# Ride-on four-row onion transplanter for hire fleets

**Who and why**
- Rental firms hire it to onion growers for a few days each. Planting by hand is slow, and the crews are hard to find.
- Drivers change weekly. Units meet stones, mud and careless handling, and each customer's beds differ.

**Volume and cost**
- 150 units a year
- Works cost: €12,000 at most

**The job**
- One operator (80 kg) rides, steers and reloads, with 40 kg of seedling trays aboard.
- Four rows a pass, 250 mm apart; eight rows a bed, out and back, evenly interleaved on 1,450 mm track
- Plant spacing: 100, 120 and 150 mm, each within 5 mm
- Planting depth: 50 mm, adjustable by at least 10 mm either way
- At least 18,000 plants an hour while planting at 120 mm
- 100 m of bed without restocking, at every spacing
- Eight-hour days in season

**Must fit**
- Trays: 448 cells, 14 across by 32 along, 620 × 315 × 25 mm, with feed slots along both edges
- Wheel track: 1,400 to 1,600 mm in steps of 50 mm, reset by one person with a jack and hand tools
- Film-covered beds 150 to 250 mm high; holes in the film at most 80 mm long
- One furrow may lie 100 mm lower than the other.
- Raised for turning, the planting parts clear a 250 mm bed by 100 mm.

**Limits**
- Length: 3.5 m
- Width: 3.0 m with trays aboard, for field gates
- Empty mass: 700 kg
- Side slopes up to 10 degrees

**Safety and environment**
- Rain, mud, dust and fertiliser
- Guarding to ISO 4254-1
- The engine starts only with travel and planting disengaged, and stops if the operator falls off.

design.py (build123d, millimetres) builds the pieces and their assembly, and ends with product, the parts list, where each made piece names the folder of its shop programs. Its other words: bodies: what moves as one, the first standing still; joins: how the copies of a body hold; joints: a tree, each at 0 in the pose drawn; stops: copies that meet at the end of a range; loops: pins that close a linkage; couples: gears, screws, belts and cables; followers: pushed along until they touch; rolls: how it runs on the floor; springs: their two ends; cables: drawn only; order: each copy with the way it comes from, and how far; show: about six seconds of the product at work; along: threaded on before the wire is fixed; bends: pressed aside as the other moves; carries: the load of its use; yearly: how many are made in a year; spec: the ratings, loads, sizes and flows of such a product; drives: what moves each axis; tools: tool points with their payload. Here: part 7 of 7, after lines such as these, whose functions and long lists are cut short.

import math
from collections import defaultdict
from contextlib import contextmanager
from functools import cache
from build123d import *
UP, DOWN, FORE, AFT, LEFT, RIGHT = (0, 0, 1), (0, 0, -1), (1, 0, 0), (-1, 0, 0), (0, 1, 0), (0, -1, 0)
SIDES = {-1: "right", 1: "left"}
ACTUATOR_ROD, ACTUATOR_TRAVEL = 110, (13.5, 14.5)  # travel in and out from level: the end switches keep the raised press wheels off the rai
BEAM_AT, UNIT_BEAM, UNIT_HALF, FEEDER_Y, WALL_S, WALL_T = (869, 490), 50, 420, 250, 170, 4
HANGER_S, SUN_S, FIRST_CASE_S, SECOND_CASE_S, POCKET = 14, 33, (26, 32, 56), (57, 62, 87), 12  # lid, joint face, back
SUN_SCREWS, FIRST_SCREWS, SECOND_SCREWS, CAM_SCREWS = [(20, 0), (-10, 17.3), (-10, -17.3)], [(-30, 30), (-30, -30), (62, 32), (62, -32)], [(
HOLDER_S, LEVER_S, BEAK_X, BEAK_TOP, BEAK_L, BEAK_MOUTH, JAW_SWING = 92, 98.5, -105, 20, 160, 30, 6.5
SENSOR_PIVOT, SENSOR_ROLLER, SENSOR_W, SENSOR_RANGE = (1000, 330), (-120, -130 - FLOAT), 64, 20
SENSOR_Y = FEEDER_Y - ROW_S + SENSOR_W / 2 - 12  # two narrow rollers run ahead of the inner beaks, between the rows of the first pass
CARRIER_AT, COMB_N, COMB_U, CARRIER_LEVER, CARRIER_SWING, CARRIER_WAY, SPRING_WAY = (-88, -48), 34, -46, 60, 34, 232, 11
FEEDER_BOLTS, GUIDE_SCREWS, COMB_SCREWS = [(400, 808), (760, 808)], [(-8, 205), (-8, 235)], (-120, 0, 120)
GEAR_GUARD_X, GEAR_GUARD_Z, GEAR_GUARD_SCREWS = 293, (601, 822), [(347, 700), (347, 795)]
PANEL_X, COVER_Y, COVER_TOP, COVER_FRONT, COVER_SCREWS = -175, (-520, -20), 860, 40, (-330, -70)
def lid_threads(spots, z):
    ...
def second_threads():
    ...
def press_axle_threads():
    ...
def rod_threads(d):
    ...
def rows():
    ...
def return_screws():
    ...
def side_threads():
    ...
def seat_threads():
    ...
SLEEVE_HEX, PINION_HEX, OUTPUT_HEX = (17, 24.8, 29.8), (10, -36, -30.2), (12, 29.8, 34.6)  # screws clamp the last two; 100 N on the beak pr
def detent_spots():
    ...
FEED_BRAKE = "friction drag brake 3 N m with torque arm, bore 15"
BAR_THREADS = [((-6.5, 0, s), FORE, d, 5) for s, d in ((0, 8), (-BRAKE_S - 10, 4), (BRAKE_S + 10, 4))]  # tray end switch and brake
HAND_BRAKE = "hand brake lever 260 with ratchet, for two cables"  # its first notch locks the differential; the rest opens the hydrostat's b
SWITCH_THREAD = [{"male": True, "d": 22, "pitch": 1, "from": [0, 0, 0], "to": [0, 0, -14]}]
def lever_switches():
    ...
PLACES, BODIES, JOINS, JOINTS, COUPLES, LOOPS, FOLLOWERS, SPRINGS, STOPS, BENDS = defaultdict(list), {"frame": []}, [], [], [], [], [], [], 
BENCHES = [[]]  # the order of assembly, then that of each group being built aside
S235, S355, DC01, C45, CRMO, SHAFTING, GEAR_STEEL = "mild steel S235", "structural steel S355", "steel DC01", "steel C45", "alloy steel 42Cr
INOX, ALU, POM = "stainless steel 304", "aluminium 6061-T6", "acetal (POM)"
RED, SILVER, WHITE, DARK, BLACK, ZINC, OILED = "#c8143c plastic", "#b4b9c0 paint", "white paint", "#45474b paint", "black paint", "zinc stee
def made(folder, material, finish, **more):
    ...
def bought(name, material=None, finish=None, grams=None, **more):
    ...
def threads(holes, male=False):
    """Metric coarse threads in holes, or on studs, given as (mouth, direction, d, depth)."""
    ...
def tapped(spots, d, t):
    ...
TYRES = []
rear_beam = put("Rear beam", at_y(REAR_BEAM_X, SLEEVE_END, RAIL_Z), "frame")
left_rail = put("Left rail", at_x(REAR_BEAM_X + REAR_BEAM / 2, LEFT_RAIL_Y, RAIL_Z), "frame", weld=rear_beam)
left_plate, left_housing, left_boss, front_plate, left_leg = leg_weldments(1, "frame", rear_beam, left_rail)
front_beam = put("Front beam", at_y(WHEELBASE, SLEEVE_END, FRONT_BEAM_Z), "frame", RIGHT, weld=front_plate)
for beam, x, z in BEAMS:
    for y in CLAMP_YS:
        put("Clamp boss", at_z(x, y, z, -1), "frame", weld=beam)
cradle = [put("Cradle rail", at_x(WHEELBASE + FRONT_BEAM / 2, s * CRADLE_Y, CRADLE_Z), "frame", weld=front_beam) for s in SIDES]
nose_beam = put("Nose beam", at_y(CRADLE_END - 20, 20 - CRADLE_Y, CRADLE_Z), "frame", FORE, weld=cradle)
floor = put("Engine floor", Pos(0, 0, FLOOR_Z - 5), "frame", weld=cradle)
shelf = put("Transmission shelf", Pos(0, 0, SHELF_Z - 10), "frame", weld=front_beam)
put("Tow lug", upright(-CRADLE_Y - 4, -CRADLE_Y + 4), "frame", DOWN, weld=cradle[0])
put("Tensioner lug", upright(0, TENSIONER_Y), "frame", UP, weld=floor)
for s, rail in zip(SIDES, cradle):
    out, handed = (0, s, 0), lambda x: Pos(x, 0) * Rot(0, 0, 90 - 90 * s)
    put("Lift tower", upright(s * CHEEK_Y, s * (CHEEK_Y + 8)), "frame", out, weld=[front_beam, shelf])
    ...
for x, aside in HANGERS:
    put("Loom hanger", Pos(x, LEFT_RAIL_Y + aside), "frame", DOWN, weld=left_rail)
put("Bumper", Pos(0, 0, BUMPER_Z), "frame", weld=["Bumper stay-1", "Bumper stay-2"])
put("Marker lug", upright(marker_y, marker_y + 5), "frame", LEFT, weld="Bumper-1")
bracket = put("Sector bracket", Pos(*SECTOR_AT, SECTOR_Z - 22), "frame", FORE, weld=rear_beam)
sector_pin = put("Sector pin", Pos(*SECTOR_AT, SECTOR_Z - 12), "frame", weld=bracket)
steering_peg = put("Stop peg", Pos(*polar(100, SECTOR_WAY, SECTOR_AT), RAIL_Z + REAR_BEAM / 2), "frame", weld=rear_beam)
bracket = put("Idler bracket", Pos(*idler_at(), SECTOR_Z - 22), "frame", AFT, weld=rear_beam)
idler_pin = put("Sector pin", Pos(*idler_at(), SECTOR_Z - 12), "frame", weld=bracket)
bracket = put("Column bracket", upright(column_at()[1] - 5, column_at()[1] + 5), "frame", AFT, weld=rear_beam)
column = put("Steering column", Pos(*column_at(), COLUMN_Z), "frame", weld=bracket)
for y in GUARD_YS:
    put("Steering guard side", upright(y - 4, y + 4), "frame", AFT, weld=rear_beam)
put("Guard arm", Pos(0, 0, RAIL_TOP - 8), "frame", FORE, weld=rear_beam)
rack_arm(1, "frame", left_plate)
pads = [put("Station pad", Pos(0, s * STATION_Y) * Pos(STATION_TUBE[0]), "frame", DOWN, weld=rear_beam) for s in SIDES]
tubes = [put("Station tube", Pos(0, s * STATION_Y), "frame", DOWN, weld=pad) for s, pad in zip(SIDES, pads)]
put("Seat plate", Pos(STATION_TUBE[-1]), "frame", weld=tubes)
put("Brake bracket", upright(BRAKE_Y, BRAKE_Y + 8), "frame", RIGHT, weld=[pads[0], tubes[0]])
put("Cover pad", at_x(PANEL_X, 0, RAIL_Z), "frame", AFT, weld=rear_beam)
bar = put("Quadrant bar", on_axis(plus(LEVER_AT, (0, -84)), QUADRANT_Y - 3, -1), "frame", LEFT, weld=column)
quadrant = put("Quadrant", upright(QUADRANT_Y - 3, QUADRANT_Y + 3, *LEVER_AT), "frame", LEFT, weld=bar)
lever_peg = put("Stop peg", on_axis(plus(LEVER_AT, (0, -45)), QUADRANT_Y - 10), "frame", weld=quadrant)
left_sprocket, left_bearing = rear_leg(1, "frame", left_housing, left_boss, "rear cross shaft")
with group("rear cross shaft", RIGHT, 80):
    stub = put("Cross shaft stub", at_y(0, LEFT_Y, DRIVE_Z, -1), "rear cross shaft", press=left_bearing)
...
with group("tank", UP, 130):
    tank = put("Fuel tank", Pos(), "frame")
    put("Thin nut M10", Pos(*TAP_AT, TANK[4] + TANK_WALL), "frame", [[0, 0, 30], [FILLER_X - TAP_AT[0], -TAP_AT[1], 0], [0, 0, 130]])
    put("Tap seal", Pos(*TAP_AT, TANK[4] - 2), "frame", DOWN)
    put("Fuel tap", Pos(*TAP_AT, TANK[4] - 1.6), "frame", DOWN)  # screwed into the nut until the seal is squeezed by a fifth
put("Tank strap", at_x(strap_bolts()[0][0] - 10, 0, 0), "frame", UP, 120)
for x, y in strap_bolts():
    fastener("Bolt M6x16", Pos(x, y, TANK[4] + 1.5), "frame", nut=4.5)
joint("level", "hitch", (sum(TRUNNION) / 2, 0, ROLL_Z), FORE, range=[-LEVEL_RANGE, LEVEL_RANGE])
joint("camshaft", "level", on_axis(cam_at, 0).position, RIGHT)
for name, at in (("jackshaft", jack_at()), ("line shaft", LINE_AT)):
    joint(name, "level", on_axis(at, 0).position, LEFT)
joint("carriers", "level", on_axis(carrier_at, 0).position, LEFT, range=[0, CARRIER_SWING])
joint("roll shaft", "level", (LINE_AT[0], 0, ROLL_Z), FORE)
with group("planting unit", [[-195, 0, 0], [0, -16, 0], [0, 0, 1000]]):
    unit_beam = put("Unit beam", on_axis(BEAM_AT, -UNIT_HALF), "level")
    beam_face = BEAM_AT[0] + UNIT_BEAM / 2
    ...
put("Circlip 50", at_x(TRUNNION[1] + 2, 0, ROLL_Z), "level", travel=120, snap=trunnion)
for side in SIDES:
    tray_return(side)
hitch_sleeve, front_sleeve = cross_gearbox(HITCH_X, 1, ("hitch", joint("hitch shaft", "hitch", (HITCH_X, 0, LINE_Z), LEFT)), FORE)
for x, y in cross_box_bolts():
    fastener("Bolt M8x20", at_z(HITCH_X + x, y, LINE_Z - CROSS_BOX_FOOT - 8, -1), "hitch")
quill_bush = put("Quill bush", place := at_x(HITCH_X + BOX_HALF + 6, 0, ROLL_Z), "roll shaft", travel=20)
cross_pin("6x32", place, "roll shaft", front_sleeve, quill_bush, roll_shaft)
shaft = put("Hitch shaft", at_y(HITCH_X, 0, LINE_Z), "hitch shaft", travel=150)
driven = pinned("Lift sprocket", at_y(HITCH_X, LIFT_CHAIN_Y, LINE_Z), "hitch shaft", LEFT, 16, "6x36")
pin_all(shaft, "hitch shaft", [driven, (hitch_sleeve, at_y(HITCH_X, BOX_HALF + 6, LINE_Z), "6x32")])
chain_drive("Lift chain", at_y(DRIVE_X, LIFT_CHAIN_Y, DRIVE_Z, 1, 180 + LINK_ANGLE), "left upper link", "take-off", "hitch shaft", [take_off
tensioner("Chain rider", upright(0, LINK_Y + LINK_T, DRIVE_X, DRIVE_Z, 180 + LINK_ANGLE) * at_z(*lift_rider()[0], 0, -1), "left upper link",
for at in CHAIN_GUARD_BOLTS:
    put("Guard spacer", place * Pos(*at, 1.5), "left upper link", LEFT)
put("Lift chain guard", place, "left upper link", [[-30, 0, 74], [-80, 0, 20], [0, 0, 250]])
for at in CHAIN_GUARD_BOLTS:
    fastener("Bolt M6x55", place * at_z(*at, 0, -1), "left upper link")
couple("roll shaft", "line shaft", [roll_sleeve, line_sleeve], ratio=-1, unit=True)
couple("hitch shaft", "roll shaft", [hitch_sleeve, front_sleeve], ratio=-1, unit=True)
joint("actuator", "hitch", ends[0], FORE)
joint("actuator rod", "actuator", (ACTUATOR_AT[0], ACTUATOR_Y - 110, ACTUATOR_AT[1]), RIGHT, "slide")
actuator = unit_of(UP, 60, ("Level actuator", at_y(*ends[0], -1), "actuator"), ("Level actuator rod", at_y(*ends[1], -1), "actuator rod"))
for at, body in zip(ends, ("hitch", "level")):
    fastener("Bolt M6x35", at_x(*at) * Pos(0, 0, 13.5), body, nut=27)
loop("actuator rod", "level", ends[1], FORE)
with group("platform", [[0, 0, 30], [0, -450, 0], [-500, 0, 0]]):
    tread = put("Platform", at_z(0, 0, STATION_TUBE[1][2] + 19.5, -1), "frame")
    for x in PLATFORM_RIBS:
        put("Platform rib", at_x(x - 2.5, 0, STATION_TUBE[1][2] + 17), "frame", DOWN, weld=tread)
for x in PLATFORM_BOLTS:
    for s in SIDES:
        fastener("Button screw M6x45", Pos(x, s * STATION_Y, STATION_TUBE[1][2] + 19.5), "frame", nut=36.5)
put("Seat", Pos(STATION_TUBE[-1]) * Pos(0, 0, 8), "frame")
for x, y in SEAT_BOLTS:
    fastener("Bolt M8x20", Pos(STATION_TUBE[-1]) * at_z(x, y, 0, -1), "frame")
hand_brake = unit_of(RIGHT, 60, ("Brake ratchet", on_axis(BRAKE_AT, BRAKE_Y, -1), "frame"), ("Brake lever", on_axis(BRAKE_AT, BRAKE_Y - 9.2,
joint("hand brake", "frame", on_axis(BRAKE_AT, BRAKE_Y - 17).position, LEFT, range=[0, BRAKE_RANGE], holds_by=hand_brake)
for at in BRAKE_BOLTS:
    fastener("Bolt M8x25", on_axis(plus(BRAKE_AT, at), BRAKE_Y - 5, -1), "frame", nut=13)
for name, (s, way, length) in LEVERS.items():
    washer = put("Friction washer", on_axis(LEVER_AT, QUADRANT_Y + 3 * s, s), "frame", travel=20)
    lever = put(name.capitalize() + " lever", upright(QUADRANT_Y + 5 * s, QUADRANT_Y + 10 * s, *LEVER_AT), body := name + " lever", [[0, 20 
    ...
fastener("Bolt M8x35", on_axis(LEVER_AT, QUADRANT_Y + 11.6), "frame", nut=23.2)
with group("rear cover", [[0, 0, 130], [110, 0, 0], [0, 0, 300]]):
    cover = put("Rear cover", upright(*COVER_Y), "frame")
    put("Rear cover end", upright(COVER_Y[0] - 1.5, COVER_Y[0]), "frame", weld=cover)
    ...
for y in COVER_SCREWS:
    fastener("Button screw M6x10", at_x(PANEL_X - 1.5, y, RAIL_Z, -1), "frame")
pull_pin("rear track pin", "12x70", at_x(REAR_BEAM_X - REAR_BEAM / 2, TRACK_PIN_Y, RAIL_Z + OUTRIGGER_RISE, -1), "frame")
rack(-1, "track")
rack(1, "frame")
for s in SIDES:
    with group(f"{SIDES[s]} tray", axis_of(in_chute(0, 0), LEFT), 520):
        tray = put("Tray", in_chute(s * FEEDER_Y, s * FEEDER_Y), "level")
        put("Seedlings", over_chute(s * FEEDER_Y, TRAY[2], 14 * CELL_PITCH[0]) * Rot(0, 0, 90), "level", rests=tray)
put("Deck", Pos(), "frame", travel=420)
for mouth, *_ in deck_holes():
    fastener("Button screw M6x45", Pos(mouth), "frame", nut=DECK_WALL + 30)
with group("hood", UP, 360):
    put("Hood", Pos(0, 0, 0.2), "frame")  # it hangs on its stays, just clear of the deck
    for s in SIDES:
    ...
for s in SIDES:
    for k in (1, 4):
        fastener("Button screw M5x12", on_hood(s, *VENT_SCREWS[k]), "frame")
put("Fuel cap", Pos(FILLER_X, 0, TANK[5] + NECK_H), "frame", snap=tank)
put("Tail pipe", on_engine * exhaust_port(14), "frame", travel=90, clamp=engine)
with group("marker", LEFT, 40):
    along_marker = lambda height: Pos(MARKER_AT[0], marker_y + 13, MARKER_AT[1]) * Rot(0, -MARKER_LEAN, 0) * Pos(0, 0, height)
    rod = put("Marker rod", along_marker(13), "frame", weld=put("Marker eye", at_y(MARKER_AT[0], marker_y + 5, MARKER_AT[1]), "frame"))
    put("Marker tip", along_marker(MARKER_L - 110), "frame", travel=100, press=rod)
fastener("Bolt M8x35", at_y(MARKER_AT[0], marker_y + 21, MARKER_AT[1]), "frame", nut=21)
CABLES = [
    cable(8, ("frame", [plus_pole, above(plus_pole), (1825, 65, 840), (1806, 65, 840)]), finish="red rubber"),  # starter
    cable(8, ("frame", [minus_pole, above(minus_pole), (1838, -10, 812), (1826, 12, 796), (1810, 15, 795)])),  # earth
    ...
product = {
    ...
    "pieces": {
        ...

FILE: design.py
        "Level actuator rod": bought(f"sealed levelling actuator 12 V 3 A, 1500 N, stroke {sum(ACTUATOR_TRAVEL):g}, with built-in end switches", "stainless steel", "chrome", 217),
        "Planter hanger": made("planter_hanger", S235, DARK),
        "Planter boss": made("planter_boss", S355, DARK, threads=threads(lid_threads(SUN_SCREWS, SUN_S))),
        "Planter shaft": made("planter_shaft", CRMO, OILED),
        "Sun gear": made("sun_gear", GEAR_STEEL, "steel"),
        "Large idler": made("large_idler", GEAR_STEEL, "steel"),
        "Small idler": made("small_idler", GEAR_STEEL, "steel"),
        "Planet sleeve": made("planet_sleeve", GEAR_STEEL, "steel"),
        "Fixed pinion": made("fixed_pinion", GEAR_STEEL, "steel", threads=threads([((0, 0, PINION_HEX[1]), UP, 5, 16)])),
        "Beak gear": made("beak_gear", GEAR_STEEL, "steel", threads=threads([((0, 0, OUTPUT_HEX[2]), DOWN, 6, 17)])),
        "First case": made("first_case", ALU, "aluminium", threads=threads(lid_threads(FIRST_SCREWS, 24))),
        "First lid": made("first_lid", ALU, "aluminium"),
        "Second case": made("second_case", ALU, "aluminium", threads=threads(second_threads())),
        "Second lid": made("second_lid", S355, ZINC),
        "Jaw cam": made("jaw_cam", C45, OILED),
        "Beak holder": made("beak_holder", S355, ZINC),
        "Jaw pin": made("jaw_pin", S355, ZINC),
        "Jaw boss": made("jaw_boss", INOX, "stainless steel"),
        "Front jaw lever": made("front_jaw_lever", INOX, "stainless steel"),
        "Rear jaw lever": made("rear_jaw_lever", INOX, "stainless steel"),
        "Jaw": made("jaw", INOX, "stainless steel"),
        "Jaw spring": made("jaw_spring", "spring steel", "steel"),
        "Planter sprocket": bought("sprocket 06B-1, 12 teeth, bore 15, cross hole 5", C45, "steel", 55),
        "Line sprocket": bought("sprocket 06B-1, 30 teeth, bore 20, cross hole 6", C45, "steel", 310),
        "Planter chain": bought("roller chain 06B-1, simplex, 74 pitches", "steel", OILED, 285),
        "Press pivot rod": made("press_pivot_rod", C45, ZINC, threads=rod_threads(8)),
        "Press stop rod": made("press_stop_rod", C45, ZINC, threads=rod_threads(8)),
        "Press arm": made("press_arm", S235, DARK),
        "Press arm boss": made("press_arm_boss", S235, DARK),
        "Press axle": made("press_axle", S235, DARK, threads=press_axle_threads()),
        "Press axle collar": made("press_axle_collar", S235, DARK),
        "Press wheel": bought("plastic press wheel 170 x 34, plain bore 12", "PA6", "#2c2c2e plastic", 330),
        "Press spring": made("press_spring", "spring steel", "steel"),
        "Spring peg": made("spring_peg", S235, SILVER),
        "Sensor bracket": made("sensor_bracket", S235, DARK),
        "Sensor pin": made("sensor_pin", S355, SILVER),
        "Sensor arm": made("sensor_arm", S235, DARK),
        "Sensor tie": made("sensor_tie", S235, ZINC, threads=threads([((0, 0, s * (SENSOR_Y + 12)), (0, 0, -s), 8, 18) for s in SIDES])),
        "Cable anchor": made("cable_anchor", S235, DARK),
        "Sensor roller": bought("guide roller 100 x 56, spindle 17 tapped M8", "PVC", "#8e9196 plastic", 300),
        "Sensor spindle": bought("guide roller 100 x 56, spindle 17 tapped M8", "steel", ZINC, 115, threads=threads([((0, 0, SENSOR_W / 2), DOWN, 8, 18)])),
        "Unit beam": made("unit_beam", S235, DARK),
        "Head plate": made("head_plate", S355, DARK),
        "Level post": made("level_post", S235, DARK),
        "Inner wall": made("inner_wall", S235, DARK, threads=tapped(GEAR_GUARD_SCREWS, 4, WALL_T) + tapped(return_screws(), 5, WALL_T)),
        "Outer wall": made("outer_wall", S235, DARK, threads=tapped(return_screws(), 5, WALL_T)),
        "Roll shaft": made("roll_shaft", CRMO, ZINC),
        "Quill bush": made("quill_bush", C45, ZINC),
        "Line shaft": made("line_shaft", SHAFTING, ZINC),
        "Jackshaft": made("jackshaft", SHAFTING, ZINC),
        "Camshaft": made("camshaft", SHAFTING, ZINC),
        "Feeder sprocket": bought("sprocket 06B-1, 15 teeth, bore 20, cross hole 6", C45, "steel", 95),
        "Feeder chain": bought("roller chain 06B-1, simplex, 120 pitches", "steel", OILED, 470),
        "Jackshaft boss": made("jackshaft_boss", S235, DARK),
        "Jack gear": made("jack_gear", GEAR_STEEL, OILED),
        "Cam gear": made("cam_gear", GEAR_STEEL, OILED),
        "Cam hub": made("cam_hub", S235, ZINC),
        "Centre hub": made("centre_hub", S235, ZINC),
        "Camshaft collar": made("camshaft_collar", S235, ZINC),
        "Push cam": made("push_cam", S355, ZINC),
        "Carrier cam": made("carrier_cam", S355, ZINC),
        "Feed finger": made("feed_finger", S355, ZINC),
        "Star wheel": made("star_wheel", S355, ZINC),
        "Small hub": made("small_hub", S235, ZINC),
        "Detent leaf": made("detent_leaf", "stainless spring steel 301", "stainless steel", flexible=True),
        "Detent bar": made("detent_bar", S235, DARK, threads=tapped(detent_spots(), 4, 6)),
        "Feed shaft": made("feed_shaft", SHAFTING, ZINC),
        "Pin wheel": made("pin_wheel", S355, ZINC),
        "Feed brake": bought(FEED_BRAKE, "steel", ZINC, 420),
        "Feed brake hub": bought(FEED_BRAKE, "steel", "steel", 130),
        "Feeder side": made("feeder_side", S235, "#c8143c paint", threads=threads([((x, z, 0), UP, d, WALL_T) for x, z, d in side_threads()])),
        "Chute bar": made("chute_bar", S235, "#c8143c paint", threads=threads(BAR_THREADS)),
        "Guide bar": made("guide_bar", S235, "#c8143c paint"),
        "Chute": made("chute", DC01, "#c8143c paint"),
        "Return guide": made("return_guide", S235, "#c8143c paint"),
        "Tray return": made("tray_return", DC01, DARK),
        "Return side": made("return_side", DC01, DARK),
        "Apron": made("apron", DC01, "#c8143c paint"),
        "Leaf rod": made("leaf_rod", S235, ZINC),
        "Leaf divider": made("leaf_divider", S235, WHITE),
        "Cheek spacer": bought("round spacer 5.3 x 10 x 13.5", "PA6", "white plastic", 0.9),
        "Tray guide": made("tray_guide", DC01, WHITE),
        "Push guide": made("push_guide", S355, ZINC),
        "Push bar": made("push_bar", S235, ZINC),
        "Push pin": made("push_pin", INOX, "stainless steel"),
        "Push lug": made("push_lug", S235, ZINC),
        "Push spring": made("push_spring", "spring steel", "steel"),
        "Carrier shaft": made("carrier_shaft", SHAFTING, ZINC),
        "Carrier arm": made("carrier_arm", S235, ZINC),
        "Carrier bar": made("carrier_bar", S235, ZINC),
        "Plug comb": made("plug_comb", POM, "white plastic", threads=tapped([(s, COMB_U) for s in COMB_SCREWS], 4, 10)),
        "Carrier lever": made("carrier_lever", S235, ZINC),
        "Carrier spring": made("carrier_spring", "spring steel", "steel"),
        "Stripper": made("stripper", INOX, "stainless steel"),
        "Gear guard": made("gear_guard", DC01, DARK),
        "Front shield": made("front_shield", DC01, DARK),
        "Drop funnel": made("drop_funnel", DC01, DARK),
        "Funnel plate": made("funnel_plate", DC01, DARK),
        "Rider lug": made("rider_lug", S235, DARK),
        "Belt plate": made("belt_plate", S235, ZINC),
        "Idle roller": made("idle_roller", ALU, "aluminium"),
        "Drive roller": made("drive_roller", ALU, "aluminium"),
        "Geared roller": made("geared_roller", ALU, "aluminium"),
        "Cross belt": bought("endless timing belt T5-300, 200 wide, with 15 welded cleats 2 x 5", "TPU", "black rubber", 150),
        "Belt gear": made("belt_gear", C45, OILED),
        "Belt sprocket": bought("sprocket 06B-1, 18 teeth, bore 15, cross hole 5", C45, "steel", 117),
        "Double sprocket": bought("double sprocket for two chains 06B-1, 15 teeth, bore 15, cross hole 5", C45, "steel", 147),
        "Left belt chain": bought("roller chain 06B-1, simplex, 80 pitches", "steel", OILED, 312),
        "Right belt chain": bought("roller chain 06B-1, simplex, 74 pitches", "steel", OILED, 290),
        "Tray": bought("448-cell seedling tray 620 x 315 x 25, with its plugs", "PP and peat", "#26221e plastic", 2400, prop=True),
        "Seedlings": bought("onion seedlings, 25 rows of 14", "leaves", "#5c8f25 plastic", 900, prop=True),
        "Rack outrigger": made("rack_outrigger", S235, SILVER),
        "Rack arm": made("rack_arm", S235, SILVER),
        "Rack socket": made("rack_socket", S235, SILVER, threads=threads([((25, 0, 55), AFT, 10, 8)])),
        "Clamp lever": bought("adjustable clamping lever 80, stud M10 x 25", "zinc on steel", "black plastic", 130, threads=threads([((0, 0, 0), UP, 10, 25)], True)),
        "Rack post": made("rack_post", S355, WHITE),
        "Post cap": made("post_cap", S235, WHITE),
        "Strut plug": bought("ribbed tube plug 19 x 2.5", "LDPE", "white plastic", 2),
        "Rack strut": made("rack_strut", S235, WHITE),
        "Rack rung": made("rack_rung", S235, WHITE),
        "Rack top rod": made("rack_top_rod", S235, WHITE),
        "Shelf": made("shelf", DC01, WHITE),
        "Rack loop": made("rack_loop", S235, WHITE),
        "Tray keeper": made("tray_keeper", S235, WHITE),
        "Shelf stopper": bought("cylindrical rubber grip 18 x 70, stud M6 x 12", "rubber on steel", "black rubber", 30, threads=threads([((0, 0, -12), UP, 6, 12)], True)),
        "Spare tray": bought("448-cell seedling tray 620 x 315 x 25, full", "PP and peat", "#26221e plastic", 2400, prop=True),
        "Spare seedlings": bought("onion seedlings, 32 rows of 14", "leaves", "#69a028 plastic", 1100, prop=True),
        "Station pad": made("station_pad", S355, SILVER),
        "Station tube": made("station_tube", S355, SILVER),
        "Platform": made("platform", S235, DARK),
        "Platform rib": made("platform_rib", S235, DARK),
        "Seat plate": made("seat_plate", S235, SILVER),
        "Brake bracket": made("brake_bracket", S235, DARK),
        "Brake ratchet": bought(HAND_BRAKE, "steel", ZINC, 350),
        "Brake lever": bought(HAND_BRAKE, "pressed steel and PVC", "black plastic", 450),
        "Seat": bought("pan seat 400 x 260, four M8 inserts", "vinyl on PU foam and steel", "#26272a plastic", 2200, threads=threads(seat_threads())),
        "Cover pad": made("cover_pad", S235, SILVER, threads=tapped([(y, 0) for y in COVER_SCREWS], 6, 10)),
        "Rear cover": made("rear_cover", DC01, "#d5d8dc paint"),
        "Rear cover end": made("rear_cover_end", DC01, "#d5d8dc paint"),
        "Switch nut": bought("panel nut M22 x 1", "brass", "chrome", 6, threads=[{"male": False, "d": 22, "pitch": 1, "from": [0, 0, 0], "to": [0, 0, 4]}]),
        "Stop button": bought("mushroom stop button 22 mm, latching, 1 NO + 1 NC, 10 A", "PA6", "red plastic", 45, threads=SWITCH_THREAD),
        "Lanyard switch": bought("lanyard stop switch 22 mm with clip and coiled cord, 1 NO + 1 NC, 10 A", "PA6", "red plastic", 50, threads=SWITCH_THREAD),
        "Key switch": bought("ignition key switch 22 mm, off-run-start, 12 V 15 A, second contact closed at off", "zinc", "chrome", 70, threads=SWITCH_THREAD),
        "Level switch": bought("sealed reversing lever switch 22 mm, (on)-off-(on), 12 V 10 A", "PA6", "black plastic", 28, threads=SWITCH_THREAD),
        "Light switch": bought("sealed rotary switch 22 mm, on-off, 12 V 10 A", "PA6", "black plastic", 25, threads=SWITCH_THREAD),
        "Control board": made("control_board", "FR4", "green plastic"),
        "Board spacer": bought("hexagon spacer M3 x 12, tapped through", "brass", "brass", 2, threads=tapped([(0, 0)], 3, 12)),
        "Quadrant bar": made("quadrant_bar", S235, SILVER),
        "Quadrant": made("quadrant", S235, SILVER, threads=tapped(lever_switches(), 8, 6)),
        "Speed lever": made("speed_lever", S355, BLACK),
        "Lift lever": made("lift_lever", S355, BLACK),
        "Friction washer": bought("friction washer 8 x 36 x 2", "rubberised cork", "#6b5236 rubber", 2),
        "Lever knob": bought("push-on ball grip 32 for flat bar 10 x 5", "PVC", "black plastic", 20),
        "Lever switch": bought("reed proximity switch M8 for steel targets, normally closed, 30 V 500 mA", "nickel-plated brass", "steel", 9, threads=threads([((0, 0, 0), UP, 8, 24)], True)),
        "Proximity switch": bought("two-wire capacitive proximity switch M8, normally closed, 10-30 V 200 mA", "nickel-plated brass", "steel", 9, threads=threads([((0, 0, 0), UP, 8, 24)], True)),
        "Bearing 6002 inner": bought("BEARING 6002 2RS"),
        "Bearing 6002 outer": bought("BEARING 6002 2RS"),
        "Bearing 6004 inner": bought("BEARING 6004 2RS"),
        "Bearing 6004 outer": bought("BEARING 6004 2RS"),
        "Bearing 6205 inner": bought("BEARING 6205"),
        "Bearing 6205 outer": bought("BEARING 6205"),
        "Bearing 6206 inner": bought("BEARING 6206 2RS"),
        "Bearing 6206 outer": bought("BEARING 6206 2RS"),
        "Bolt M6x16": bought("ISO4017 M6x16"),
        "Bolt M6x35": bought("ISO4017 M6x35"),
        "Bolt M6x55": bought("ISO4017 M6x55"),
        "Bolt M8x20": bought("ISO4017 M8x20"),
        "Bolt M8x25": bought("ISO4017 M8x25"),
        "Bolt M8x35": bought("ISO4017 M8x35"),
        "Bolt M8x60": bought("ISO4017 M8x60"),
        "Bolt M10x30": bought("ISO4017 M10x30"),
        "Bolt M10x40": bought("ISO4017 M10x40"),
        "Bolt M12x30": bought("ISO4017 M12x30"),
        "Bush 10x12x25": bought("wrapped composite bush 10 x 12 x 25", "steel, bronze and PTFE", "bronze", 6.8),
        "Bush 12x14x12": bought("wrapped composite bush 12 x 14 x 12", "steel, bronze and PTFE", "bronze", 3.8),
        "Bush 20x23x12": bought("wrapped composite bush 20 x 23 x 12", "steel, bronze and PTFE", "bronze", 9.5),
        "Button screw M3x6": bought("ISO7380 M3x6"),
        "Button screw M4x8": bought("ISO7380 M4x8"),
        "Button screw M4x10": bought("ISO7380 M4x10"),
        "Button screw M4x12": bought("ISO7380 M4x12"),
        "Button screw M4x16": bought("ISO7380 M4x16"),
        "Button screw M5x8": bought("ISO7380 M5x8"),
        "Button screw M5x12": bought("ISO7380 M5x12"),
        "Button screw M5x20": bought("ISO7380 M5x20"),
        "Button screw M6x10": bought("ISO7380 M6x10"),
        "Button screw M6x45": bought("ISO7380 M6x45"),
        "Circlip 8": bought("shaft circlip DIN 471 8 x 0.8", "spring steel", OILED, 0.2),
        "Circlip 10": bought("shaft circlip DIN 471 10 x 1", "spring steel", OILED, 0.3),
        "Circlip 12": bought("shaft circlip DIN 471 12 x 1", "spring steel", OILED, 0.5),

        "Circlip 15": bought("shaft circlip DIN 471 15 x 1", "spring steel", OILED, 0.8),
        "Circlip 20": bought("shaft circlip DIN 471 20 x 1.2", "spring steel", OILED, 1.7),
        "Circlip 25": bought("shaft circlip DIN 471 25 x 1.2", "spring steel", OILED, 2.6),
        "Circlip 30": bought("shaft circlip DIN 471 30 x 1.5", "spring steel", OILED, 3.3),
        "Circlip 35": bought("shaft circlip DIN 471 35 x 1.5", "spring steel", OILED, 6.4),
        "Circlip 50": bought("shaft circlip DIN 471 50 x 2", "spring steel", OILED, 17.3),
        "Dowel 8x24": bought("ISO2338 8x24"),
        "Flanged bush 15x17x4": bought("flanged plastic plain bearing bush 15 x 17 x 4", POM, "#3c3c3c plastic", 0.7),
        "Flanged bush 20x23x8": bought("flanged plastic plain bearing bush 20 x 23 x 8", POM, "#3c3c3c plastic", 2.1),
        "Flanged bush 20x23x15": bought("flanged plastic plain bearing bush 20 x 23 x 15", POM, "#3c3c3c plastic", 3.3),
        "Flanged bush 40x44x30": bought("flanged plastic plain bearing bush 40 x 44 x 30", POM, "#3c3c3c plastic", 18.3),
        "Flanged bush 35x39x12": bought("flanged plastic plain bearing bush 35 x 39 x 12", POM, "#3c3c3c plastic", 6.4),
        "Flanged bush 50x55x25": bought("flanged plastic plain bearing bush 50 x 55 x 25", POM, "#3c3c3c plastic", 20.7),
        "Key 6x6x25": bought("parallel key DIN6885 A 6 x 6 x 25", C45, "steel", 6.8),
        "Key 8x7x40": bought("parallel key DIN6885 A 8 x 7 x 40", C45, "steel", 16.8),
        "Lock pin 12x70": bought("ball lock pin 12, grip 70", "stainless steel", "steel", 105),
        "Lock pin 8x40": bought("ball lock pin 8, grip 40", "stainless steel", "steel", 45),
        "Nut M5": bought("ISO7040 M5"),
        "Nut M6": bought("ISO7040 M6"),
        "Nut M8": bought("ISO7040 M8"),
        "Nut M10": bought("ISO7040 M10"),
        "Nut M12": bought("ISO7040 M12"),
        "Shaft seal 30x52x7": bought("rotary shaft seal 30 x 52 x 7, type A, nbr", "rubber NBR", "black rubber", 19.8),
        "Shaft seal 35x62x7": bought("rotary shaft seal 35 x 62 x 7, type A, nbr", "rubber NBR", "black rubber", 26),
        "Shaft seal 62x72x6": bought("rotary shaft seal 62 x 72 x 6, type A, nbr", "rubber NBR", "black rubber", 12.6),
        "Shim 15": bought("pack of shim rings 15 x 21", "steel", "steel", 2),
        "Shim 20": bought("pack of shim rings DIN 988 20 x 28", "steel", "steel", 3.5),
        "Spring pin 5x24": bought("slotted spring pin ISO 8752 5 x 24, heavy duty", "spring steel", OILED, 2.4),
        "Spring pin 6x32": bought("slotted spring pin ISO 8752 6 x 32, heavy duty", "spring steel", OILED, 4.5),
        "Spring pin 6x36": bought("slotted spring pin ISO 8752 6 x 36, heavy duty", "spring steel", OILED, 5.1),
        "Spring pin 8x60": bought("slotted spring pin ISO 8752 8 x 60, heavy duty", "spring steel", OILED, 15.2),
        "Spring pin 10x60": bought("slotted spring pin ISO 8752 10 x 60, heavy duty", "spring steel", OILED, 23.7),
        "Sunk screw M4x12": bought("ISO10642 M4x12"),
        "Sunk screw M4x20": bought("ISO10642 M4x20"),
        "Thin nut M8": bought("ISO4035 M8"),
        "Thin nut M10": bought("ISO4035 M10"),
        "Thin nut M12": bought("ISO4035 M12"),
        "Washer M8": bought("ISO7089 M8"),
        "Wide washer M5": bought("large washer DIN 9021, 5.3 x 15 x 1.2", "steel", ZINC, 1.5),
        "Wide washer M6": bought("large washer ISO 7093, 6.4 x 18 x 1.6", "steel", ZINC, 2.8),
    },
    "bodies": BODIES, "joins": JOINS, "joints": JOINTS, "stops": STOPS, "loops": LOOPS, "couples": COUPLES, "followers": FOLLOWERS, "springs": SPRINGS, "bends": BENDS,
    "rolls": {"along": list(FORE), "wheels": TYRES, "driven_by": "left rear wheel"},
    "drives": [
        {"joint": "camshaft", "by": [engine, crankshaft], "rated": 200, "peak": 250, "speed": 78},
        {"joint": "lift", "by": cylinder, "rated": 1250, "peak": 1390, "speed": 20, "brake": True},  # 100 bar on a 40 mm piston and a 120 mm crank; lock valve
        {"joint": "level", "by": actuator, "rated": 240, "peak": 240, "speed": 2, "brake": True},  # 1500 N, 160 mm above the trunnion; self-locking screw
    ],
    "tools": [{"on": f"Jaw-{2 * n + 1}", "at": list((PLACES["Jaw"][2 * n] * Pos(BEAK_L, 0)).position), "payload_kg": 0.01} for n in range(len(rows()))],  # one plug
    "cables": CABLES,
    "order": BENCHES[0],
    "show": [{"move": {"speed lever": 10, "lift lever": -10}, "seconds": 0.4}, {"move": {"camshaft": 360, **CLAMPED}, "seconds": 4, "steady": True},
             {"move": {"speed lever": 0, "lift": 40, "lift lever": 10, "steering": 14, **CLAMPED}, "seconds": 1.5}, {"move": {"level": 4, "right rack": -30}, "seconds": 1}],
    "carries": [{"on": ["Platform-1"], "newtons": 800}, {"on": ["Seat-1"], "newtons": 800}],  # the operator stands or sits
    "spec": {"grams": 600000, "volts": 12},
}
